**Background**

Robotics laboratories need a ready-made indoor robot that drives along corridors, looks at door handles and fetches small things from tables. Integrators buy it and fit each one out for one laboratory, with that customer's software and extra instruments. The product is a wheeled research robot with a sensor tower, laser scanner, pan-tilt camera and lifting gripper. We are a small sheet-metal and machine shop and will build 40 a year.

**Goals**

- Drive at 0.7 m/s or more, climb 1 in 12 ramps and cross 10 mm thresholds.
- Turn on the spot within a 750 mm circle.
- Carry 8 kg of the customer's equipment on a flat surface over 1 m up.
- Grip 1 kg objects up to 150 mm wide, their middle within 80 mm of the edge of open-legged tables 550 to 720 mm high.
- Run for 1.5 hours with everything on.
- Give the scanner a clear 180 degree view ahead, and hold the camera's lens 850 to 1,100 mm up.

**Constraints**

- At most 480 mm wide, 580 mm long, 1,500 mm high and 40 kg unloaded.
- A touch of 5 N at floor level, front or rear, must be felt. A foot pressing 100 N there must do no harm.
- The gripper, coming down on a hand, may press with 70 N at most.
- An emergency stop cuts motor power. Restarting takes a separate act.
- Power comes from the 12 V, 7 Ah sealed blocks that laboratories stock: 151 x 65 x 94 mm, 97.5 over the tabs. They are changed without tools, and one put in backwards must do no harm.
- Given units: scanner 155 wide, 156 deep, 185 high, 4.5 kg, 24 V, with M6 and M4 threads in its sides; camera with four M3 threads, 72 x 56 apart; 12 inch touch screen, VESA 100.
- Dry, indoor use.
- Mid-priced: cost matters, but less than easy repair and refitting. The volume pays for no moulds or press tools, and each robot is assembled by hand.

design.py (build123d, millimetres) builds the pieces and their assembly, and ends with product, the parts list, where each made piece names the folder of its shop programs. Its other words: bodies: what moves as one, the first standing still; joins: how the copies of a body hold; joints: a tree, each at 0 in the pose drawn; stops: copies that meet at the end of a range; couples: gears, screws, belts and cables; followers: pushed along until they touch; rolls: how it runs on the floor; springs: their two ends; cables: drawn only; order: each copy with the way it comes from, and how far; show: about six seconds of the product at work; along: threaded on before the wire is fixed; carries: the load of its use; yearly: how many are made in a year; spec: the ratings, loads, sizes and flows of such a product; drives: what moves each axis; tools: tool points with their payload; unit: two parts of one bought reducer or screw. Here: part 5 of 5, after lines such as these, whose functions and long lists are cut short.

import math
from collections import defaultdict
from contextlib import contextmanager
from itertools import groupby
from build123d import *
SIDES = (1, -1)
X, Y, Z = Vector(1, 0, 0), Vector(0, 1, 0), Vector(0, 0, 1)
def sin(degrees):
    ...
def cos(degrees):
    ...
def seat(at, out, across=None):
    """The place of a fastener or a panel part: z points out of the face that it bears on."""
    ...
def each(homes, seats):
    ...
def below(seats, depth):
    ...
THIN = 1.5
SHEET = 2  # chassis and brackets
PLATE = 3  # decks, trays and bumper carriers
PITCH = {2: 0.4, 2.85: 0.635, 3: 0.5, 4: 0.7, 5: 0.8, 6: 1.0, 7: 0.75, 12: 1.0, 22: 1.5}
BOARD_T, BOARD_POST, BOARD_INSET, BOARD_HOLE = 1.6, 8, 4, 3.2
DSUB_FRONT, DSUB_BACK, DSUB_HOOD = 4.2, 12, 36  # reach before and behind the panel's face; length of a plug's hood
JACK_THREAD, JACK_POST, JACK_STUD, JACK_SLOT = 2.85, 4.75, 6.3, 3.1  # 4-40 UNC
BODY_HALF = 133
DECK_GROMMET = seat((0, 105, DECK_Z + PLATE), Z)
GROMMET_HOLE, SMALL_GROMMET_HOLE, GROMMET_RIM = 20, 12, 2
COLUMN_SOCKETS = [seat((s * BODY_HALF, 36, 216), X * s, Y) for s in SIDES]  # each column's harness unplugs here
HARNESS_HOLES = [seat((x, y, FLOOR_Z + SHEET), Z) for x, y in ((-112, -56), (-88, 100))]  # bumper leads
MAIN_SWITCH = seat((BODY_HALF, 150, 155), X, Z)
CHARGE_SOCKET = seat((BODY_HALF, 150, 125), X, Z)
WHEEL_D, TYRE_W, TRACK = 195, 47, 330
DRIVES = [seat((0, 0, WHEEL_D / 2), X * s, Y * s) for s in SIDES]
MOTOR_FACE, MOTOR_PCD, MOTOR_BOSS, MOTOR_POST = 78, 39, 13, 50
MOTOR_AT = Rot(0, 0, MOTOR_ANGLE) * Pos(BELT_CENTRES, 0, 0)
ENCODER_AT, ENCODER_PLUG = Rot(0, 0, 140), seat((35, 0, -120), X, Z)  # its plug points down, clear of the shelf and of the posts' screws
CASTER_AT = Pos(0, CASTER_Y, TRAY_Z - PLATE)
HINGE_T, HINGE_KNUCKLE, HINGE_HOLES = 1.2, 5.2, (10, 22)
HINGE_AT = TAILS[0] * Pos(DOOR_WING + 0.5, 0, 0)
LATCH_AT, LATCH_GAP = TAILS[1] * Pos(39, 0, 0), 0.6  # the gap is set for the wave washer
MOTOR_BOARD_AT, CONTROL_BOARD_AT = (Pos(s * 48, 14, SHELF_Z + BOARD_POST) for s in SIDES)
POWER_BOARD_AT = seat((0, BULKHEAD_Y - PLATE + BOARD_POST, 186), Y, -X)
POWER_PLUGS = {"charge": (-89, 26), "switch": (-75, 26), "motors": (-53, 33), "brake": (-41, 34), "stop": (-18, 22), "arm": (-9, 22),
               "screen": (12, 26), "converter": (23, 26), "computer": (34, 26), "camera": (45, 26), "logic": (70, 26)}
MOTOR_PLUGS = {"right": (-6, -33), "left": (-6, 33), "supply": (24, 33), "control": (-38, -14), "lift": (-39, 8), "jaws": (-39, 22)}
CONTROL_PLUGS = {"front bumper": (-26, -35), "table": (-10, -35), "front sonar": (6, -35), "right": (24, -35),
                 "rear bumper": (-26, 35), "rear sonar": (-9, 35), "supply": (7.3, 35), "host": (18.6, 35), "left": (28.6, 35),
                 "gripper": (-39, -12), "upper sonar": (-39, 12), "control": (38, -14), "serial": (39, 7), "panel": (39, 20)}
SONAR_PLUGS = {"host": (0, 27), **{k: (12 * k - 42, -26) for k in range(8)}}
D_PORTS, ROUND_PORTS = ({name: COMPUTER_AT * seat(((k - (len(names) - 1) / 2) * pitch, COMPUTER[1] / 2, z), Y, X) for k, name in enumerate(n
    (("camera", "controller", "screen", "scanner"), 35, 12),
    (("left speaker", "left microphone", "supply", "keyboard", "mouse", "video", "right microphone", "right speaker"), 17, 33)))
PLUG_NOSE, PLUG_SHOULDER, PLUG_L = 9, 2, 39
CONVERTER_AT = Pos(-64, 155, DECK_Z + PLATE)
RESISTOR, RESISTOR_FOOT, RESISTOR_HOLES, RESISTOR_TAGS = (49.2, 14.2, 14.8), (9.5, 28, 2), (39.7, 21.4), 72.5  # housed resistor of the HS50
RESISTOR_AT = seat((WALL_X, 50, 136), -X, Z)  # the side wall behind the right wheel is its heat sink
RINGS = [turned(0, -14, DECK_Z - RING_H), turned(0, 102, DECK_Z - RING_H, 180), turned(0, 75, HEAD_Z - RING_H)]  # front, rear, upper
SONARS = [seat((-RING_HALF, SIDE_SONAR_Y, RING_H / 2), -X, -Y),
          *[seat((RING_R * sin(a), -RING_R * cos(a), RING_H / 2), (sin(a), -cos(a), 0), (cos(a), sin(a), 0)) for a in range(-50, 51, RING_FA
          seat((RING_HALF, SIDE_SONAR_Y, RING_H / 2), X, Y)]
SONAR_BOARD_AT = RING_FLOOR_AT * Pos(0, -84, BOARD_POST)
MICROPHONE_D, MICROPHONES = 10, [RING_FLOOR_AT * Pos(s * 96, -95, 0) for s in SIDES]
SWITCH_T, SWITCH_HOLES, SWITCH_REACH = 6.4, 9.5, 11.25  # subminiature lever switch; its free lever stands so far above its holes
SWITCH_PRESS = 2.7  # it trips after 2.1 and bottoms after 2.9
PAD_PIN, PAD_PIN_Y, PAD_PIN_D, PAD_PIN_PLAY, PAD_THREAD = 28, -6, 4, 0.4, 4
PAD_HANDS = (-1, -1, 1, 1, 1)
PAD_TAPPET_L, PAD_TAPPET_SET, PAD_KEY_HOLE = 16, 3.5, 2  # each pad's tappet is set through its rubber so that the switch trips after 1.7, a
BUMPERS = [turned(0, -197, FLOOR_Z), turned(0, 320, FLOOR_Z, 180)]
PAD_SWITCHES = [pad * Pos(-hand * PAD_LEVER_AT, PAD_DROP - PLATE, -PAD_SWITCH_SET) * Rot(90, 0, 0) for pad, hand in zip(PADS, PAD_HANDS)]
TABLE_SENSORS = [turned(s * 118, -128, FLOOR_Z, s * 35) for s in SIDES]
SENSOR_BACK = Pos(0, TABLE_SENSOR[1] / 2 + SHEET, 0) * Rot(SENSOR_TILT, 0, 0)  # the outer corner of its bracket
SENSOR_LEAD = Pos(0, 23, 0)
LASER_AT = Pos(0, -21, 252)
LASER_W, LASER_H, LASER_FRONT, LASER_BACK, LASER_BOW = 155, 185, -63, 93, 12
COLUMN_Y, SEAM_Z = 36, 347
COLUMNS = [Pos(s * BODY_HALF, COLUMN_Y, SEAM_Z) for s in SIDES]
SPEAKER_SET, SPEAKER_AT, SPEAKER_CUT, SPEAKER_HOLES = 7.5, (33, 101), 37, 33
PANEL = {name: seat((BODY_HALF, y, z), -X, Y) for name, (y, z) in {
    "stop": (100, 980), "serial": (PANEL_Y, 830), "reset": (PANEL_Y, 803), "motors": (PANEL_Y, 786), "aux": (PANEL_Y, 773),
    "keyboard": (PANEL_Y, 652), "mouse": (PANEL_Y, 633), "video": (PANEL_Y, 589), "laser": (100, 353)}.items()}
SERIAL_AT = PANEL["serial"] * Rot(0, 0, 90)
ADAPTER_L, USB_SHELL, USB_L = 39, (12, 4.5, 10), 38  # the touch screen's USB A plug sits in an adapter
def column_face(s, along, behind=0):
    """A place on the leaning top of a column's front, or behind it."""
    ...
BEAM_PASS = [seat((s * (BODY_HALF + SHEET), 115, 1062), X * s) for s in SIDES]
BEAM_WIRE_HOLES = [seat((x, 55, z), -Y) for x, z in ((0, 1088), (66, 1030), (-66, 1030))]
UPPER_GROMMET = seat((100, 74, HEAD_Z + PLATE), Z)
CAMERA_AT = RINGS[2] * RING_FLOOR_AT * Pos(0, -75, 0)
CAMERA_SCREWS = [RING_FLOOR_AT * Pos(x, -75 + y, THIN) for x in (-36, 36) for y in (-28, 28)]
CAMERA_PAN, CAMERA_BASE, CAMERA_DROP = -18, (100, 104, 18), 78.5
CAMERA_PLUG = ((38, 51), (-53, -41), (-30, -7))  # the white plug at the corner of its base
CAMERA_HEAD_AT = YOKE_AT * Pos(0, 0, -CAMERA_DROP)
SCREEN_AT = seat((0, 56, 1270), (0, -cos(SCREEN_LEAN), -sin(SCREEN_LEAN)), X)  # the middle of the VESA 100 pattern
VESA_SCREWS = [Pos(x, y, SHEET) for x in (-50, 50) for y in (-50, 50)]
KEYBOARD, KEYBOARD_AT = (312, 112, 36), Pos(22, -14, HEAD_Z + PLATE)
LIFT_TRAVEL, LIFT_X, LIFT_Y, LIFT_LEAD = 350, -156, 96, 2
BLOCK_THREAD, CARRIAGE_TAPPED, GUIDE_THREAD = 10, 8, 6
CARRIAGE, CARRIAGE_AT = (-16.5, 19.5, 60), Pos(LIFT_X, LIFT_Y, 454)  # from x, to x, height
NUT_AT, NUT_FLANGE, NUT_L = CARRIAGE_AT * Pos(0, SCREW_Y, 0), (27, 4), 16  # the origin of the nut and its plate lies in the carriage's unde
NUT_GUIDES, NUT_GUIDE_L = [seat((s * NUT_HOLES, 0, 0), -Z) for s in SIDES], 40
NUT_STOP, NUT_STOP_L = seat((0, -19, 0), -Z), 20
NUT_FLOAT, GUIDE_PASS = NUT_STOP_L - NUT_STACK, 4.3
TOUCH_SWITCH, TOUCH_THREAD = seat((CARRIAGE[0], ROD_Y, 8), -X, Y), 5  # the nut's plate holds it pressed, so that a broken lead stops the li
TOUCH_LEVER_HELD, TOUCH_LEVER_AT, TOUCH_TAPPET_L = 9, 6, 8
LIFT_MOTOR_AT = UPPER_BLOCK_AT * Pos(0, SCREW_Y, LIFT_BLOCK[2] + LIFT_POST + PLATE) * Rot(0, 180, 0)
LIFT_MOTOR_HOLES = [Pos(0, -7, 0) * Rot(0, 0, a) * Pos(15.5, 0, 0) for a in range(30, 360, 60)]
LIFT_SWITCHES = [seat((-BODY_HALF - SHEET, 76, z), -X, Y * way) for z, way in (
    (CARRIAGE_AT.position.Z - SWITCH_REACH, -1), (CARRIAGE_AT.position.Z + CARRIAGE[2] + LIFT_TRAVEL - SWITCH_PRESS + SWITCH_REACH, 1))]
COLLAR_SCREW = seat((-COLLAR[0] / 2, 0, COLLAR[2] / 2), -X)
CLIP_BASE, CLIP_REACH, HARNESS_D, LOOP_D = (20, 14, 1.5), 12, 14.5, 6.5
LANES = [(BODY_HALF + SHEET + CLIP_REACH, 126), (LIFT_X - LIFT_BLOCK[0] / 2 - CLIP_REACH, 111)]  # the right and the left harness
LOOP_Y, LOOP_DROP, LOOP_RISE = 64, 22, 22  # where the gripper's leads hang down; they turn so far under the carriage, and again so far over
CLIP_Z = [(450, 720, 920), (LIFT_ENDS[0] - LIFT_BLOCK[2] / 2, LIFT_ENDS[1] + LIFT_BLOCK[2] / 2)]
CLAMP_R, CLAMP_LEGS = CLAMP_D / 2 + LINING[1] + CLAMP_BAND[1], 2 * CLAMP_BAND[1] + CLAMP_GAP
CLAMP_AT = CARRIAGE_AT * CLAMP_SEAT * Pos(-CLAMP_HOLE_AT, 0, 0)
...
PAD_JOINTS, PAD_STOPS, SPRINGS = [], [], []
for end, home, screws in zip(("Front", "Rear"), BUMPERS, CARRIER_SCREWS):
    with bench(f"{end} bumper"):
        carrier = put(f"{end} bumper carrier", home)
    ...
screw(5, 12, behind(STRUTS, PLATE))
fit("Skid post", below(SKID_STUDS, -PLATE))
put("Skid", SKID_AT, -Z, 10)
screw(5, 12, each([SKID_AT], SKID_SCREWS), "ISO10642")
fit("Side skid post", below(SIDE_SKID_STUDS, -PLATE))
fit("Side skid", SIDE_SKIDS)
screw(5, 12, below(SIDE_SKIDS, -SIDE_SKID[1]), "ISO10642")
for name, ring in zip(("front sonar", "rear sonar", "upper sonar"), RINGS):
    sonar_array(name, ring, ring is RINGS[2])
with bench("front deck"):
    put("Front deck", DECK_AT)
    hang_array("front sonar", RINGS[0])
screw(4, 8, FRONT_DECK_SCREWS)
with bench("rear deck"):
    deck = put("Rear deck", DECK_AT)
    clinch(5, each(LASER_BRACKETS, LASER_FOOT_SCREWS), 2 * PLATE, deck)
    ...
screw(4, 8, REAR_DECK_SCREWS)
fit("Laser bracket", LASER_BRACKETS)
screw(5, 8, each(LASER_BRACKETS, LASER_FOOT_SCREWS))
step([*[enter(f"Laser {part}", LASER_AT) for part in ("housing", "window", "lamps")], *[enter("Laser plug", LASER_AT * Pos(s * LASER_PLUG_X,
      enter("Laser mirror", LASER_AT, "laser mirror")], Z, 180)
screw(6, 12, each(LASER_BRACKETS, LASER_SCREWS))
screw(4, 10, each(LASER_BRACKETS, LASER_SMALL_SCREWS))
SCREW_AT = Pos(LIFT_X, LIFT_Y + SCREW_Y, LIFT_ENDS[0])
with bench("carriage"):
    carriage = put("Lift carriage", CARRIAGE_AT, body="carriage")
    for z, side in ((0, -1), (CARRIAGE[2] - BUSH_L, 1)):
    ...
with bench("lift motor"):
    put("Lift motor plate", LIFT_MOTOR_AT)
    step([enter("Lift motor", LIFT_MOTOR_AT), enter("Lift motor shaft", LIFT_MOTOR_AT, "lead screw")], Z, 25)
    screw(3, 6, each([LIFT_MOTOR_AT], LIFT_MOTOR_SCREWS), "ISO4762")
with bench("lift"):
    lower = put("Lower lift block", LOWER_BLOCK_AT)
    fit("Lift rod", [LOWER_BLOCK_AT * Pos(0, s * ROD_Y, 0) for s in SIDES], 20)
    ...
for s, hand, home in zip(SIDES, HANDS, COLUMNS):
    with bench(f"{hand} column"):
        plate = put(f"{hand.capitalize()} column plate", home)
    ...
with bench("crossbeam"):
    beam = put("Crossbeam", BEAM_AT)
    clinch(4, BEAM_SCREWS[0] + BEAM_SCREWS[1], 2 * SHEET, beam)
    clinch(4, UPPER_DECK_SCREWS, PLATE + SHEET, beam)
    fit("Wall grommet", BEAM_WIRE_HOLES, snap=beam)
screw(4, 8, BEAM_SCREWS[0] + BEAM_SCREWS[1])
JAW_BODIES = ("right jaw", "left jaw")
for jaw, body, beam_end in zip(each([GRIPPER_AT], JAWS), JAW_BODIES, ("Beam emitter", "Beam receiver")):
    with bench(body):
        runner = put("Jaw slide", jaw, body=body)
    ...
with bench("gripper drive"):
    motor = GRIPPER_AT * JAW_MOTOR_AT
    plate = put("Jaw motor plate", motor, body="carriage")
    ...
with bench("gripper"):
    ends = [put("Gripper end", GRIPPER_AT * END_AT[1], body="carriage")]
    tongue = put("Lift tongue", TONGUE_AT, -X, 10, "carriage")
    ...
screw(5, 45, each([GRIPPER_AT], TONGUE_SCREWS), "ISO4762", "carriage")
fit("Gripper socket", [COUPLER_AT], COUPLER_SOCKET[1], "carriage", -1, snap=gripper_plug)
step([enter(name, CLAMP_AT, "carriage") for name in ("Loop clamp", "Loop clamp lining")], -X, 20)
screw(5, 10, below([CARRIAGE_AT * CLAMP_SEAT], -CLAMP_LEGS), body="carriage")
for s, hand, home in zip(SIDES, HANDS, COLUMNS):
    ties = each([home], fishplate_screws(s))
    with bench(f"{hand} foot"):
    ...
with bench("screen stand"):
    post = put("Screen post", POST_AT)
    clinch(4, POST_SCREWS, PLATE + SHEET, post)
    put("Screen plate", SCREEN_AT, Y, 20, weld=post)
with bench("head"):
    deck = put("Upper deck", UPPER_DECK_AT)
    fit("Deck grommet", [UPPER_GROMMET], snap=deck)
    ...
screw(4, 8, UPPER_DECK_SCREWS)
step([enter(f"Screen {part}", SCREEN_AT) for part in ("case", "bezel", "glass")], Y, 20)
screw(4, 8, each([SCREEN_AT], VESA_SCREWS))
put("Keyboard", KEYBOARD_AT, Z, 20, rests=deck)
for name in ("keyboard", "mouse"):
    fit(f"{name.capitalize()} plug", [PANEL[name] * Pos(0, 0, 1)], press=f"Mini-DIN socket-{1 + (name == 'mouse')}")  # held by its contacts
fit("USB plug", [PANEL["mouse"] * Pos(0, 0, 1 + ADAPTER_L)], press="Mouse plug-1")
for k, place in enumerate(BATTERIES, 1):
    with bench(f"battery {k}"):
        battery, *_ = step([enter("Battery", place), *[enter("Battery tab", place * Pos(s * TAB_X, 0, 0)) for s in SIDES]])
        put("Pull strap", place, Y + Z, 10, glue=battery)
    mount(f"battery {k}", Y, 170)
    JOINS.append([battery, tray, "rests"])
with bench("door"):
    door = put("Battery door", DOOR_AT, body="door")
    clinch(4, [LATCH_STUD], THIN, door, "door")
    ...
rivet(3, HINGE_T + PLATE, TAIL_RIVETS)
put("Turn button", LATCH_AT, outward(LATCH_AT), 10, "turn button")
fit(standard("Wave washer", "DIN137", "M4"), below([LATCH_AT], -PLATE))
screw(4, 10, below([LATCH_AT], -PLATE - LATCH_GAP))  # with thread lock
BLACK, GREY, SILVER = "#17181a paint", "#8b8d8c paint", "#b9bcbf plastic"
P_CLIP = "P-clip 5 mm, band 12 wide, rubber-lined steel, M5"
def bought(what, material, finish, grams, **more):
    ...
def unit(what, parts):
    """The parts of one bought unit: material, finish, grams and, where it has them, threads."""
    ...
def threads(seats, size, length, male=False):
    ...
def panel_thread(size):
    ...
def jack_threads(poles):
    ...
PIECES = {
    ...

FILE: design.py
    **{name: bought(f"shoulder screw 4 x {length}, M3 x {thread}, with nylon patch", "steel", "blackened steel", grams, threads=threads([HERE], 3, thread, True)) for name, length, thread, grams in (
        ("Shoulder screw", 10, PAD_THREAD, 2), ("Nut stop screw", NUT_STOP_L, GUIDE_THREAD, 3), ("Nut guide screw", NUT_GUIDE_L, GUIDE_THREAD, 5))},
    **{name: bought(f"self-locking set screw M3 x {length}, flat point, with nylon patch", "steel", "blackened steel", grams, threads=threads([HERE], 3, length, True))
       for name, length, grams in (("Pad tappet", PAD_TAPPET_L, 0.7), ("Lift tappet", TOUCH_TAPPET_L, 0.3))},
    "Table sensor": bought("infrared proximity sensor 12 V 0.4 W, NPN output", "pbt", "black plastic", 60, threads=threads(SENSOR_THREADS, 3, 8)),
    "Sonar transducer": bought("electrostatic ultrasonic transducer 50 kHz, 43 mm", "steel", "#8f7a45 brass", 8),
    **unit("laser scanner LMS 200, 180 degrees, 24 V 20 W, with mirror motor", {
        "Laser housing": ("aluminium", "#1673b8 paint", 3900, [thread for holes in LASER_THREADS for thread in threads(*holes)]),
        "Laser window": ("pc", "#0c0c0e plastic", 200), "Laser lamps": ("pc", "#2c3036 plastic", 20), "Laser plug": ("pa6", "black plastic", 115),
        "Laser mirror": ("aluminium", "aluminium", 150)}),
    "Lift rod": bought("ground shaft 10 h6 x 545", "hardened shaft steel", "steel", 336),
    "Jaw rod": bought("ground shaft 6 h6 x 230", "hardened shaft steel", "steel", 51),
    "Sintered bush": bought("sintered bronze bush 10 x 14 x 10", "bronze", "bronze", 5),
    "Jaw bush": bought("wrapped composite bush 6 x 8 x 6", "steel", "tin", 1),
    **unit("lead screw Tr10x2 x 549 with turned ends and flanged nut", {"Lead screw": ("steel", "steel", 265), "Lead nut": ("bronze", "bronze", 25, threads(*NUT_THREADS))}),
    "Coupling": bought("rigid shaft coupling 6 to 6", "aluminium", "aluminium", 10, threads=threads(COUPLING_SCREWS, 3, 5)),
    "Shaft collar": bought("shaft collar DIN 705 A 10, 20 x 10", "steel", "zinc steel", 17, threads=threads([COLLAR_SCREW], 5, 5)),
    **unit("gear motor 37 mm, 12 V, 300 rpm, 0.12 N m", {
        "Lift motor": ("steel", "zinc steel", 153, threads(LIFT_MOTOR_HOLES, 3, 3.5)), "Lift motor shaft": ("steel", "steel", 7)}),
    **unit("worm gear motor 12 V 30 rpm, 0.5 N m, 46 x 32, shaft 6 mm", {
        "Jaw gearbox": ("zinc alloy", "zinc alloy", 95, threads(JAW_MOTOR_HOLES, 3, 5)), "Jaw motor": ("nickel steel", "nickel", 52),
        "Jaw motor tags": ("brass", "brass", 0.22), "Jaw motor shaft": ("steel", "steel", 8.6)}),
    "Beam emitter": bought("side-looking infrared LED 4.5 x 5.7, 940 nm, 1.3 V 20 mA, 0.03 W", "epoxy", "clear", 0.1),
    "Beam receiver": bought("light-barrier receiver TSSP58038, 38 kHz, 940 nm, 0.7 mW/m2, 3.3 V, logic output", "epoxy", "black plastic", 0.3),
    "Grip sensor": bought("self-adhesive force-sensing resistor strip 10 x 122, 0.2 to 100 N", "pet", "black plastic", 0.7),
    "Speaker": bought("loudspeaker with a square 40 mm frame, 8 ohm 3 W", "steel", "black paint", 35),
    "Microphone": bought("electret microphone 10 mm in a sleeve", "aluminium", "black paint", 3),
    **unit("emergency stop button 22 mm, low mushroom head, latching, 1 NC 3 A", {
        "Stop button": ("pa6", "black plastic", 31, panel_thread(22)), "Stop button head": ("pa6", "#c0281e plastic", 14)}),
    "Push button": bought("panel push button 7 mm, 1 A", "brass", "black plastic", 3, threads=panel_thread(7)),
    "Reset button": bought("panel push button 7 mm, 1 A, red", "brass", "#c0281e plastic", 3, threads=panel_thread(7)),
    "Mini-DIN socket": bought("mini-DIN panel socket, M12", "brass", "nickel", 7, threads=panel_thread(12)),
    "Serial socket": bought("D-sub socket, nine pins, with 4-40 bushes", "steel", "nickel", 7, threads=jack_threads(9)),
    "Column socket": bought("high-density D-sub socket, 44 crimp contacts of 3 A, with 4-40 bushes", "steel", "nickel", 16, threads=jack_threads(44)),
    "Column plug": bought("high-density D-sub plug with hood, 44 crimp contacts of 3 A", "abs", "grey plastic", 30),
    "Jack post": bought("D-sub jack post 4-40", "brass", "nickel", 0.9,
                        threads=threads([Pos(0, 0, JACK_POST)], JACK_THREAD, JACK_POST - 0.5) + threads([HERE], JACK_THREAD, JACK_STUD, True)),
    "Jack screw": bought("D-sub jack screw 4-40 x 8", "steel", "nickel", 0.7, threads=threads([HERE], JACK_THREAD, JACK_SCREW, True)),
    "Gripper plug": bought("miniature round plug 8 mm with a flange, for bonding in, 12 poles of 1 A, keyed", "pbt", "black plastic", 2),
    "Gripper socket": bought("miniature round snap-in cable socket 9 x 42, 12 poles of 1 A, keyed", "pbt", "black plastic", 4),
    "Keyboard plug": bought("mini-DIN plug on the keyboard's cord", "pvc", "#6f52a8 plastic", 8),
    "Mouse plug": bought("adapter from USB A to a mini-DIN plug", "pvc", "#3fa27a plastic", 8),
    "USB plug": bought("USB A plug on the touch screen's cord", "pvc", "black plastic", 6),
    **unit("pan-tilt-zoom camera VC-C50i with its two geared stepper motors, 13 V 12 W", {
        "Camera base": ("abs", "#2a2b2d plastic", 170, threads(within(CAMERA_AT, below(each(RINGS[2:], CAMERA_SCREWS), THIN)), 3, 7)),
        "Camera plug": ("abs", "white plastic", 5), "Camera yoke": ("abs", SILVER, 80), "Camera head": ("abs", SILVER, 150), "Camera lens": ("glass", "#0c0c0e plastic", 15), "Camera lamp": ("pc", "#0c0c0e plastic", 5)}),
    **unit("touch screen 12 inch, 12 V 15 W, VESA 100", {
        "Screen case": ("aluminium", "#9a9c9b paint", 1500, threads(below(VESA_SCREWS, SHEET), 4, 8)),
        "Screen bezel": ("abs", "black plastic", 200), "Screen glass": ("glass", "#0c0c0e plastic", 400)}),
    "Keyboard": bought("compact keyboard, 5 V", "abs", "black plastic", 600),
    **{f"{name} grommet": bought(f"push-in rubber grommet for a {d} mm hole, {d} x {0.75 * d:g}, {t} mm panel", "rubber", "black rubber", d / 10, flexible=True)
       for name, d, t in (("Wall", GROMMET_HOLE, SHEET), ("Deck", GROMMET_HOLE, PLATE), ("Small", SMALL_GROMMET_HOLE, SHEET), ("Sensor", SMALL_GROMMET_HOLE, PLATE))},
    **{f"{name} clip": bought(f"self-adhesive nylon harness clip {d:g} mm, base 20 x 14", "pa6", "black plastic", grams) for name, d, grams in (("Harness", HARNESS_D, 1.2), ("Loop", LOOP_D, 1))},
    "Loop clamp": bought(P_CLIP, "steel", "zinc steel", 4.2),
    "Loop clamp lining": bought(P_CLIP, "rubber", "black rubber", 0.6, flexible=True),
    **{f"Panel nut M{size}": bought(f"thin panel nut M{size}x{PITCH[size]:g}", "brass", "nickel", grams, threads=threads([Pos(0, 0, height)], size, height))
       for size, height, grams in ((7, 2, 1), (12, 2, 1), (22, 3, 6))},
}


def spot(point):
    return point.position if isinstance(point, Location) else Vector(point)


def run(radius, *route):
    """Points and directions along corners that are rounded to this radius; a name in the route is the body that carries what follows."""
    body, corners = "base", []
    for item in route:
        if isinstance(item, str):
            body = item
        else:
            corners.append((body, spot(item)))
    legs = [b - a for (_, a), (_, b) in zip(corners, corners[1:])]
    ways = [leg.normalized() for leg in [legs[0], *legs, legs[-1]]]
    needs = [radius * math.tan(math.radians(a.get_angle(b)) / 2) for a, b in zip(ways, ways[1:])]
    shares = [1, *[leg.length / max(a + b, leg.length) for leg, a, b in zip(legs, needs, needs[1:])], 1]
    points = []
    for k, (body, corner) in enumerate(corners):
        reach = needs[k] * min(shares[k:k + 2])
        for at, way in ((corner - ways[k] * reach, ways[k]), (corner + ways[k + 1] * reach, ways[k + 1])):
            if not points or (at - Vector(points[-1][1])).length > 0.5:
                points.append([body, xyz(at), xyz(way)])
    return points


def coil(start, end, pitch, radius=4.8):
    """A coiled cord."""
    axis, turns = Plane(start, X.cross(Vector(end) - start).cross(Vector(end) - start), Vector(end) - start), round((Vector(end) - start).length / pitch)
    return [["base", xyz(axis.from_local_coords((radius * cos(90 * k), radius * sin(90 * k), pitch * k / 4))),
             xyz((axis.y_dir * cos(90 * k) - axis.x_dir * sin(90 * k) + axis.z_dir * pitch / (2 * math.pi * radius)).normalized())] for k in range(4 * turns + 1)]


def cable(d, *route, finish="black rubber", radius=None):
    """None in a route stands for a socket and its plug, where the lead ends and starts again."""
    for plugged, part in groupby(route, lambda item: item is None):
        if not plugged:
            CABLES.append({"d": d, "finish": finish, "through": run(radius or 4 * d, *part)})


def plug(board, places, name, level, shift=(0, 0)):
    """Out of a board's header and on to that level above the board."""
    x, y = (a + b for a, b in zip(places[name], shift))
    return [board * Pos(x, y, BOARD_T + 2), board * Pos(x, y, level)]


def control(name, z, shift=(0, 0)):
    return plug(CONTROL_BOARD_AT, CONTROL_PLUGS, name, z - CONTROL_BOARD_AT.position.Z, shift)


def bridge(name, z, shift=(0, 0)):
    return plug(MOTOR_BOARD_AT, MOTOR_PLUGS, name, z - MOTOR_BOARD_AT.position.Z, shift)


def power(name, shift=(0, 0)):
    return plug(POWER_BOARD_AT, POWER_PLUGS, name, 28, shift)


def over_bulkhead(name, shift=(0, 0)):
    start = power(name, shift)
    x, y, _ = start[1].position
    return [*start, (x, y, OVER_Z), (x, REAR_LANE, OVER_Z)]


def port(name, z):
    """Out of a plug in the computer's back and up behind the shelf."""
    start = D_PORTS[name] * Pos(0, 0, JACK_POST + DSUB_HOOD) if name in D_PORTS else ROUND_PORTS[name] * Pos(0, 0, PLUG_L - PLUG_SHOULDER)
    x, _, low = start.position
    return [start, (x, REAR_LANE, low), (x, REAR_LANE, z)]


def tag(place, thread, depth, side=1):
    """Onto a panel part's solder tag, from behind."""
    return [place * Pos(side * thread / 4, 0, -depth - 20), place * Pos(side * thread / 4, 0, -depth - 4)]

def switch_tag(place, reach=14):
    return [place * Pos(0.8, -8.5, SWITCH_T / 2), place * Pos(0.8, -8.5 - reach, SWITCH_T / 2)]


def in_lane(s, slot, z):
    (x, y), (u, v) = LANES[s < 0], BUNDLE[slot]
    return Vector(x - s * v, y + u, z)


def into_foot(s, slot):
    """To the socket in the side wall, and out of its plug in a column's foot."""
    (u, v), (_, y, z), hood = BUNDLE[slot], COLUMN_SOCKETS[0].position, BODY_HALF + JACK_POST + DSUB_HOOD
    pin = (y + 4.5 * (slot // 2 - 3.5), z + 4 * (slot % 2) - 2)
    return [(s * 100, *pin), (s * (BODY_HALF - DSUB_BACK), *pin), None, (s * hood, y + u, z + v), (s * (hood + 14 - v), y + u, z + v)]


def up_column(s, slot, top):
    """Up inside a column, as one of its harness."""
    return [*into_foot(s, slot), in_lane(s, slot, SEAM_Z), in_lane(s, slot, top)]


def to_panel(slot, name, reach=45):
    """Out of the right harness to a point behind a panel part."""
    z = PANEL[name].position.Z
    return [*up_column(1, slot, z - 50), (BODY_HALF + reach, LANES[0][1], z - 22), PANEL[name] * Pos(0, 0, -reach)]


def into_beam(s, slot):
    u, v = BUNDLE[slot]
    _, y, z = BEAM_PASS[0].position
    return [*up_column(s, slot, z - 70), (s * (189 - v), y + u, z - 32), (s * (189 - v), y + u, z - v), (s * 110, y + u, z - v)]


def in_loop(k):
    return 2.1 * cos(60 * k), 2.1 * sin(60 * k)


def to_carriage(slot, k, end):
    """Up the left column, over into the loop clip, down a hanging loop, and up through the carriage's clamp to that height."""
    u, v = in_loop(k)
    top, foot = CLIP_Z[1][1] + 25, CARRIAGE_AT.position.Z - LOOP_DROP - u
    down, (*up, clamped) = (LANES[1][0] + v, LOOP_Y - u), (CLAMP_AT * Pos(u, 0, CLAMP_R - v)).position
    return [*up_column(-1, slot, top), (*down, top), (*down, top - 45), "carriage", (*down, TONGUE_Z), (*down, foot), (*up, foot), (*up, clamped), (*up, end)]


def into_gripper(slot, k):
    """From the clamp over a spare bight into the cable socket, and on from the tongue's plug."""
    (u, v), face = in_loop(k), COUPLER_AT.position.X
    x, y, z, crest = LANES[1][0] - 4 - v, LIFT_Y + u, TONGUE_Z - v, TONGUE_Z + LOOP_RISE + v
    return [*to_carriage(slot, k, crest), (x, y, crest), (x, y, z), (face - COUPLER_FLANGE[1] - COUPLER_SOCKET[1], y, z), None, "carriage", (face + COUPLER[1], y, z), (-BAR_HALF + 17, y, z)]


def in_bar(*points):
    return [GRIPPER_AT * Pos(*p) for p in points]


# Supply rails and what they feed
#   Battery rail, 12 V: three 7 Ah blocks on the power board's contacts, each behind a 15 A fuse, then the 20 A fuse and the main switch; the charge socket feeds the blocks through a diode.
#   Motor rail, 12 V 15 A: behind the motor relay; it feeds the motor board. The motors button pulls the relay in, and a second relay holds it, both through the stop button (0.5 A fuse).
#     The stop button drops both and puts a braking resistor across the rail; when it is released, nothing moves until the motors button is pressed again.
#     The resistor, 1.5 ohm 50 W on the right side wall, stays across the rail while the motors are off, and takes what they give when the robot is pushed.
#     Wheel motors: a bridge and two wires each; the controller measures their current, and holds it under 6.5 A while they drive forward.
#       While they brake or back it allows 2 A (2 N m a wheel, 1.1 m/s2), two thirds of what lifts the caster with the gripper up and loaded; speeds ramp at 0.5 m/s2.
#     Lift and jaw motor: a small bridge each, which limits them to 1 A and 0.6 A and reports the current, and two wires each up the left column. The lift can't run down while its touch switch is open, and on its way up the controller holds it to the current that gives 90 N at the nut.
#   Device rail, 12 V 7 A: behind a cut-off that opens under 10.6 V and closes over 11.8 V; it also feeds the relays' coils and the regulator.
#     A 3 A fuse each: computer 1.7 A, screen 1.3 A, camera 1 A (it drives its own pan and tilt), converter 2 A at most.
#   Sensor rail, 12 V 0.5 A: from the device rail through a fuse to the controller, which measures it and beeps under 11.5 V, and on to the two table sensors.
#   Scanner rail, 24 V 2 A: from the converter to the scanner, which drives its own mirror.
#   Logic rail, 5 V 1.5 A: from the power board's regulator through a fuse to the controller, and on to the three sonar boards, the encoders and the break beams.
#     Controller inputs: two encoders, ten bumper switches, two table sensors, two lift switches, the lift's touch switch, jaw switch, two break beams, two grip sensors, two buttons,
#     the motor relay's state, the battery's voltage, four motor currents and two bridge faults.
#     Break beams: a timer pulses the two LEDs in turn with 9 mA at 38 kHz, which gives the tuned receivers about 20 times what they need across the open jaws.
#     Sonar: a line to each board ends the blanking 0.9 ms after the pulse, so that the rings range from 0.15 m.
#   The computer has leads to the controller, scanner, camera, screen, both speakers, both microphones and the three sockets. There are no holding brakes and no fans.
#   On the controller, each of the two plugs that carry 12 V is the only one of its kind: four-pole XH for the supply, five-pole PH for the table sensors.
#   Each column unplugs from the base at its foot, and the gripper from the carriage; the plugs of bumpers and head pass their grommets.
CABLES = []
RED, GREY_LEAD, CORE_D = "#a02018 rubber", "grey rubber", 0.6
FRONT_LANE, REAR_LANE, OVER_Z, POWER_Z = -31.5, 61, 232, power("switch")[0].position.Z
BUNDLE = [(0, 0), *[(2.9 * cos(a), 2.9 * sin(a)) for a in range(0, 360, 60)], *[(5.2 * cos(a), 5.2 * sin(a)) for a in range(30, 360, 60)], (5.9, 0), (-5.9, 0)]

# Supply
for s, finish in zip(SIDES, (RED, "black rubber")):
    cable(2.8, *power("switch", (2 * s, 0)), (113 + s, 102, POWER_Z), (113 + s, 112, 155 + 3 * s), MAIN_SWITCH * Pos(3 * s, 0, -23), finish=RED)
    cable(2, *power("charge", (2 * s, 0)), (120 + s, 102, POWER_Z), (120 + s, 108, 125 + 3 * s), (112, 135, 125 + 3 * s), CHARGE_SOCKET * Pos(3 * s, 0, -17), finish=finish)
    cable(2.8, *over_bulkhead("motors", (2.5 * s, 0)), *bridge("supply", OVER_Z, (-2.5 * s, 0))[::-1], finish=finish)
    x, z = 100 - 2 * s, (end := RESISTOR_AT * Pos(-s * (RESISTOR_TAGS / 2 - 1.5), 0, RESISTOR[2] / 2)).position.Z
    cable(2, *over_bulkhead("brake", (2 * s, 0)), (x, REAR_LANE, 195), (x, REAR_LANE, z), end, finish=finish)
cable(3, *over_bulkhead("logic"), *control("supply", OVER_Z)[::-1], finish=RED)
cable(3.5, *over_bulkhead("computer")[:-1], *port("supply", OVER_Z)[::-1], finish=RED)
cable(3.5, *power("converter"), DECK_GROMMET * Pos(-3, -1, -22), DECK_GROMMET * Pos(-3, -1, 35), CONVERTER_AT * Pos(50, 0, 45), CONVERTER_AT * Pos(29, 0, 45))
cable(4, CONVERTER_AT * Pos(29, 0, 165), CONVERTER_AT * Pos(48, 0, 165), LASER_AT * Pos(-16, LASER_BACK + 24, 153))

# Wheel drives
for s, hand, drive, lane in zip(SIDES, HANDS, DRIVES, (FRONT_LANE, REAR_LANE)):
    motor = drive * MOTOR_AT * Pos(0, 0, MOTOR_FACE)
    for k, finish in zip(SIDES, (RED, "black rubber")):
        x, _, z = (start := motor * Pos(23, 5 * k, -108.5)).position
        cable(2.4, start, (x + 2 * k, lane, 182 if s > 0 else 180), (x + 2 * k, lane, 222), *bridge(hand, 222, (2 * k, 0))[::-1], finish=finish)
    x = (start := motor * ENCODER_AT * ENCODER_PLUG).position.X
    cable(2.4, start, start * Pos(0, 0, 6), (x + 14 * s, -s * (REAR_LANE - 1), 116), (x + 14 * s, -s * (REAR_LANE - 1), 170), (x + 14 * s, lane, 186), (x + 14 * s, lane, 226), *control(hand, 226)[::-1], finish=GREY_LEAD)
cable(3, *control("control", 212), *bridge("control", 212)[::-1], finish=GREY_LEAD)
cable(2.5, *port("controller", 218), *control("host", 218)[::-1], finish=GREY_LEAD)

# Bumpers and table sensors
for end, home, hole, lane in zip(("front", "rear"), BUMPERS, HARNESS_HOLES, (FRONT_LANE, REAR_LANE)):
    leads = [(switch_tag(switch_body(switch, side)), f"{end} bumper") for switch, side in zip(each([home], PAD_SWITCHES), PAD_HANDS)]
    if end == "front":
        leads += [([at * SENSOR_BACK * Pos(0, -SHEET, 46), at * SENSOR_LEAD * Pos(0, 0, 48), at * SENSOR_LEAD * Pos(0, 0, -8)], "table") for at in TABLE_SENSORS]
    for k, (start, name) in enumerate(leads):
        x, y = (hole.position + Vector(BUNDLE[k])).X, (hole.position + Vector(BUNDLE[k])).Y
        side = math.copysign(80, spot(start[0]).X - 1)
        round_caster = [(side, 240, 50), (side, 120, 50)] if end == "rear" else []
        rise = [(x, y, 120), (x, lane, 165)] if end == "front" else [(x, y, 70), (x, lane, 70)]
        cable(2, *start, *round_caster, (x, y, 50), *rise, (x, lane, 214 + k), *control(name, 214 + k, (2 * (k % 5) - 4, 0))[::-1], finish=GREY_LEAD)

# Sonar
for ring in RINGS:
    for k, sonar in enumerate(SONARS):
        cable(2, ring * sonar * Pos(4, 0, -12), ring * sonar * Pos(4, 0, -26), *plug(ring * SONAR_BOARD_AT, SONAR_PLUGS, k, 12 + 3 * abs(k - 3.5))[::-1])
cable(3.5, *control("front sonar", 224), *plug(RINGS[0] * SONAR_BOARD_AT, SONAR_PLUGS, "host", 30)[::-1], finish=GREY_LEAD)
cable(3.5, *control("rear sonar", OVER_Z), (-30, 115, OVER_Z), *plug(RINGS[1] * SONAR_BOARD_AT, SONAR_PLUGS, "host", 34)[::-1], finish=GREY_LEAD)
cable(3.5, *control("upper sonar", 216), *into_beam(-1, 0), (0, 100, 1088), *plug(RINGS[2] * SONAR_BOARD_AT, SONAR_PLUGS, "host", 19.5)[::-1], finish=GREY_LEAD)

# Right column
for s, slot in zip(SIDES, (7, 8)):
    cable(2, *over_bulkhead("stop", (1.25 * s, 0)), *to_panel(slot, "stop", 62)[:-1], *tag(PANEL["stop"], 22, 40, s), finish=RED)
for k, name in enumerate(("reset", "motors", "aux")):
    start = over_bulkhead("arm") if name == "motors" else control("panel", 218 + k, (0, 2 * k - 2))
    cable(2, *start, *to_panel(9 + k, name), tag(PANEL[name], 7, 16)[1], finish=GREY_LEAD)
cable(3, *control("serial", 222), *to_panel(1, "serial"), *below([SERIAL_AT], DSUB_BACK), finish=GREY_LEAD)
for k, name in enumerate(("keyboard", "mouse", "video")):
    cable(2.5, *port(name, 216), *to_panel(2 + k, name, 50), tag(PANEL[name], 12, 16)[1], finish=GREY_LEAD)
cable(3, *port("scanner", 216), *into_foot(1, 5), (165, 100, 353), (108, 100, 353), (90, 90, 385), LASER_AT * Pos(72, LASER_BACK + 12, 150))
cable(3.5, *over_bulkhead("screen"), *into_beam(1, 0), UPPER_GROMMET * Pos(0, 0, -40), UPPER_GROMMET * Pos(0, 0, 18), SCREEN_AT * Pos(112, -130, 0))

# Speakers, microphones and camera
for s, hand, home, slots, hole in zip(SIDES, HANDS, COLUMNS, ((6, 12), (11, 12)), BEAM_WIRE_HOLES[1:]):
    speaker, microphone = home * column_face(s, SPEAKER_AT, SPEAKER_SET), RINGS[2] * MICROPHONES[s < 0]
    cable(2, *port(f"{hand} speaker", 216), *up_column(s, slots[0], 1000), speaker * Pos(3, -28, -12), speaker * Pos(3, -17, -9.3))
    cable(2, *port(f"{hand} microphone", 216), *into_beam(s, slots[1]), hole * Pos(0, 0, -25), hole * Pos(0, 0, 20), microphone * Pos(0, 0, -22), microphone * Pos(0, 0, -7), finish=GREY_LEAD, radius=20)
CAMERA_SOCKETS = [(-1, CAMERA_AT * seat((-CAMERA_BASE[0] / 2, 15, -9), -X)), (1, CAMERA_AT * seat((CAMERA_PLUG[0][1], sum(CAMERA_PLUG[1]) / 2, sum(CAMERA_PLUG[2]) / 2), X))]
for k, (start, (s, socket)) in enumerate(zip((over_bulkhead("camera"), port("camera", 216)), CAMERA_SOCKETS)):
    hole = BEAM_WIRE_HOLES[1 + (s < 0)] * Pos(0, 3, 0)
    cable(3, *start, *into_beam(-1, 1 + k), hole * Pos(0, 0, -25), hole * Pos(0, 0, 16), socket * Pos(0, 0, 20), socket)

# Lift and gripper
for s, k, finish in zip(SIDES, (0, 1), (RED, "black rubber")):
    cable(2, *bridge("lift", 228, (0, 1.25 * s)), *up_column(-1, 3 + k, 1045), LIFT_MOTOR_AT * Pos(11 * s, -7, -79), LIFT_MOTOR_AT * Pos(11 * s, -7, -58), finish=finish)
    cable(2, *bridge("jaws", 230, (0, 1.25 * s)), *into_gripper(7 + 6 * k, k), *[GRIPPER_AT * JAW_MOTOR_AT * WORM_END * Pos(s * WORM_TAGS, 0, z) for z in (20, 7)], finish=finish)
for k, switch in enumerate(LIFT_SWITCHES):
    end, clear = switch_tag(switch, 6.5)
    cable(2, *control("gripper", 212, (0, k - 6)), *up_column(-1, 5 + k, clear.position.Z + 10 * (1 - k)), (-160, 76, clear.position.Z), clear, end, finish=GREY_LEAD)
TOUCH_LEAD = switch_tag(CARRIAGE_AT * switch_body(TOUCH_SWITCH, -1), 8)[::-1]  # it leaves the loop above the clamp, and runs along the carriage between the socket and the tongue's lower screw
cable(2, *control("gripper", 213, (0, -1)), *to_carriage(14, 5, TOUCH_LEAD[0].position.Z), TOUCH_LEAD[0].position - Y * 28, *TOUCH_LEAD, finish=GREY_LEAD)
cable(2, *control("gripper", 214, (0, -3)), *into_gripper(8, 2), *in_bar((-88, 29, 5), (-15, 29, 5), (10, 29, -4.5), (32, 29, -4.5), (80, 29, -12), (103, 28.3, -12)),
      GRIPPER_AT * JAW_SWITCH * Pos(-8, -8, SWITCH_T / 2), finish=GREY_LEAD)
JAW_LOOPS = [in_bar((-88, 29, 9), (-15, 29, 9), (10, 29, 4.5), (30, 29, 4.5), (42, 14, 3), (56, 14, 3), (56, 4, 18.5), (40, 4, 18.5)),  # behind the motor, then a loop that rolls ahead of the slide
             in_bar((-88, 29, -5.5), (-20, 29, -2.5), (-20, 29, -15), (-56, 29, -15), (-56, 4, -18.5), (-40, 4, -18.5))]
for k, (jaw, body, loop) in enumerate(zip(each([GRIPPER_AT], JAWS), JAW_BODIES, JAW_LOOPS)):
    _, knee, mouth = FINGER_GROOVE
    cable(2, *control("gripper", 216, (0, 1 + 4 * k)), *into_gripper(9 + k, 3 + k), *loop,
          body, *[jaw * Pos(*p) for p in ((0, 4, 18.5), (-12.8, 4, 18.5), (-12.8, -35.5, 18.5), (5.5, -35.5, 18.5), (5.5, *mouth), (5.5, *knee))], finish=GREY_LEAD, radius=7)
    for y, x in zip(BEAMS, (5.5, 5.5 + CORE_D)):  # where its sheath ends, a core leaves it for each leg of the beams' parts, and a pair for the grip sensor
        for leg in beam_legs(BEAM_LEGS[k]):
            lane = knee[1] - 2 * CORE_D * leg / BEAM_LEG_SPAN
            cable(CORE_D, body, *[jaw * Pos(*p) for p in ((x, knee[0], lane), (x, y + leg, lane), (BEAM_FLOOR - 1, y + leg, BEAM_SENSOR[1]))], finish=GREY_LEAD, radius=2)
    cable(1, body, jaw * Pos(5.5, *knee), jaw * Pos(4.5, *GRIP_BRANCH[1]), finish=GREY_LEAD)

# Cords outside: the keyboard's is coiled, and the screen's two hang behind the right column
CABLES.append({"d": 4.2, "finish": "black rubber", "through": [
    *run(14, KEYBOARD_AT * Pos(-90, KEYBOARD[1] / 2, 4), (-68, 130, 1118), (8, 225, 1118), (8, 261, 1118), (12, 256, 858)),
    *coil((17, 256, 850), (56, 230, 470), 5), *run(50, (56, 228, 462), (52, 225, 420), (-77, 215, 420), (-77, 215, 468)), *coil((-77, 215, 476), (-77, 215, 548), 6),
    *run(90, (-70, 215, 550), (-20, 205, 514), (56, 190, 514), (62, 170, 610), (74, 141, 652), PANEL["keyboard"] * Pos(0, 0, 40))]})
cable(2, SCREEN_AT * Pos(124, -140, 0), (135, 85, 1122), (156, 100, 1117), (156, 194, 1124), (134, 165, 850), (118, 165, 720), (140, 165, 570), (110, 162, 515), (55, 156, 506),
      (20, 150, 585), (36, 141, 633), PANEL["mouse"] * Pos(0, 0, 1 + ADAPTER_L + USB_L), finish="#4a2a2a rubber", radius=60)
cable(3.5, *port("screen", OVER_Z - 1), DECK_GROMMET * Pos(3, 3, -9), DECK_GROMMET * Pos(3, 3, 25), (30, 175, 300), (40, 178, 455), (185, 172, 470), (232, 172, 552), (253, 172, 617), (214, 172, 712), (205, 172, 850),
      (180, 178, 1122), (175, 80, 1130), (130, 70, 1150), SCREEN_AT * Pos(120, -115, 0), radius=14)

DOOR_SWING, HOOK_SWING = 175, 100.5  # just past upright, the hook's back meets the edge of the side wall
product = {
    "name": "PeopleBot research robot",
    "yearly": 40,
    "pieces": PIECES,
    "bodies": dict(BODIES),
    "joins": JOINS,
    "joints": [
        *[hinge(f"{hand} wheel", "base", drive * Pos(0, 0, TRACK / 2), X) for hand, drive in zip(HANDS, DRIVES)],
        *[hinge(f"{hand} motor shaft", "base", drive * MOTOR_AT * Pos(0, 0, MOTOR_FACE), X) for hand, drive in zip(HANDS, DRIVES)],
        hinge("caster fork", "base", CASTER_AT),
        hinge("caster wheel", "caster fork", CASTER_AT * CASTER_AXLE),
        slide("lift", "base", NUT_AT, Z, [-SWITCH_PRESS, LIFT_TRAVEL]),
        slide("carriage", "lift", CARRIAGE_AT, Z, [0, NUT_FLOAT]),
        hinge("lead screw", "base", SCREW_AT),
        slide("right jaw", "carriage", GRIPPER_AT, X, [0, JAW_TRAVEL]),
        slide("left jaw", "carriage", GRIPPER_AT, -X, [0, JAW_TRAVEL]),
        hinge("pinion", "carriage", GRIPPER_AT * PINION_AT),
        hinge("camera yoke", "base", CAMERA_AT, range=[-100 - CAMERA_PAN, 100 - CAMERA_PAN]),
        hinge("camera head", "camera yoke", CAMERA_HEAD_AT * Rot(0, 90, 0), range=[-30, 90]),
        hinge("laser mirror", "base", LASER_AT),
        hinge("turn button", "base", LATCH_AT, -outward(LATCH_AT), range=[0, HOOK_SWING], holds_by=["Wave washer M4-1", "Turn button-1"]),
        hinge("door", "base", HINGE_AT * Pos(0, 0, HINGE_KNUCKLE / 2), -Z, range=[0, DOOR_SWING], after={"turn button": 90}),
        *PAD_JOINTS, *LEVER_JOINTS],
    "stops": [
        *[{"joint": "lift", "at": at, "between": [carriage, f"Shaft collar-{k}"]} for k, at in enumerate((-SWITCH_PRESS, LIFT_TRAVEL), 1)],
        {"joint": "carriage", "at": 0, "between": [carriage, lead_nut]},
        {"joint": "carriage", "at": NUT_FLOAT, "between": [nut_stop, nut_plate]},
        {"joint": "turn button", "at": 0, "between": ["Turn button-1", "Cap screw M4x6-1"]},
        {"joint": "right jaw", "at": 0, "between": ["Finger foam-1", "Finger foam-2"]},
        {"joint": "right jaw", "at": JAW_TRAVEL, "between": ["Rack-1", "Gripper end-2"]},
        *PAD_STOPS],
    "couples": [
        *[{"follows": f"{hand} motor shaft", "drive": f"{hand} wheel", "between": [f"Motor pulley-{k}", f"Axle pulley-{k}"], "belt": f"Timing belt-{k}"} for k, hand in enumerate(HANDS, 1)],
        {"follows": "lead screw", "drive": "lift", "ratio": -360 / LIFT_LEAD, "between": ["Lead screw-1", "Lead nut-1"], "unit": True},
        {"follows": "pinion", "drive": "right jaw", "ratio": math.degrees(1 / PINION_R), "between": ["Pinion-1", "Rack-1"]},
        {"follows": "left jaw", "drive": "pinion", "ratio": math.radians(PINION_R), "between": ["Rack-2", "Pinion-1"]}],
    "drives": [
        *[{"joint": f"{hand} wheel", "by": [f"Wheel motor-{k}", f"Wheel motor shaft-{k}"], "rated": 3, "peak": 6, "speed": 470} for k, hand in enumerate(HANDS, 1)],
        {"joint": "lift", "by": ["Lift motor-1", "Lift motor shaft-1"], "rated": 105, "peak": 175, "speed": 8},  # the lead screw locks itself
        {"joint": "right jaw", "by": ["Jaw gearbox-1", "Jaw motor shaft-1"], "rated": 32, "peak": 60, "speed": 18},  # on each jaw; the worm keeps the grip without current
        {"joint": "camera yoke", "by": ["Camera base-1", "Camera yoke-1"], "rated": 0.15, "peak": 0.2, "speed": 90},
        {"joint": "camera head", "by": ["Camera yoke-1", "Camera head-1"], "rated": 0.1, "peak": 0.15, "speed": 70},
        {"joint": "laser mirror", "by": ["Laser housing-1", "Laser mirror-1"], "rated": 0.02, "peak": 0.05, "speed": 27000}],
    "tools": [{"on": "Finger-1", "at": xyz(GRIPPER_AT * Pos(0, sum(BEAMS) / 2, 0)), "payload_kg": 1}],
    "rolls": {"along": [0, -1, 0], "wheels": [["right wheel", "Tyre-1"], ["left wheel", "Tyre-2"], ["caster wheel", "Caster wheel-1"]]},
    "springs": SPRINGS,
    "followers": FOLLOWERS,
    "cables": CABLES,
    "order": ORDER,
    "carries": [{"on": ["Upper deck-1"], "newtons": 80}],
    "show": [
        {"move": {"roll": 350, "laser mirror": 720, "camera yoke": 60}, "seconds": 1.5},
        {"move": {"camera yoke": -CAMERA_PAN, "camera head": 55, "right jaw": JAW_TRAVEL, "lift": 250, "laser mirror": 1440}, "seconds": 1.5},
        {"move": {"roll": 480, "laser mirror": 1800}, "seconds": 0.7},
        {"move": {"right jaw": 30, "laser mirror": 2160}, "seconds": 0.8},
        {"move": {"lift": LIFT_TRAVEL, "camera head": 40, "laser mirror": 2520}, "seconds": 0.8},
        {"move": {"roll": 150, "camera yoke": -50, "camera head": 0, "laser mirror": 3240}, "seconds": 1.4}],
    "spec": {"size": [426, 517, 1354],
             "grams": 34000,  # an estimate: 21 kg of platform, plus scanner, gripper, camera, computer, screen and keyboard
             "loads": [{"on": "Bumper pad-3", "newtons": 125, "way": [0, 1, 0]}, {"on": "Finger-1", "newtons": 10, "way": [0, 0, -1]},  # the wheels' full push; the payload
                       {"on": "Bumper pad-8", "newtons": 100, "way": [0, 0, -1]}, {"on": "Finger-2", "newtons": 50, "way": [0, 0, 1]}],  # a foot on the rear bumper; a finger set down on a table
             "volts": 12, "mates": [["Screen plate-1", "VESA 100"]]},
}
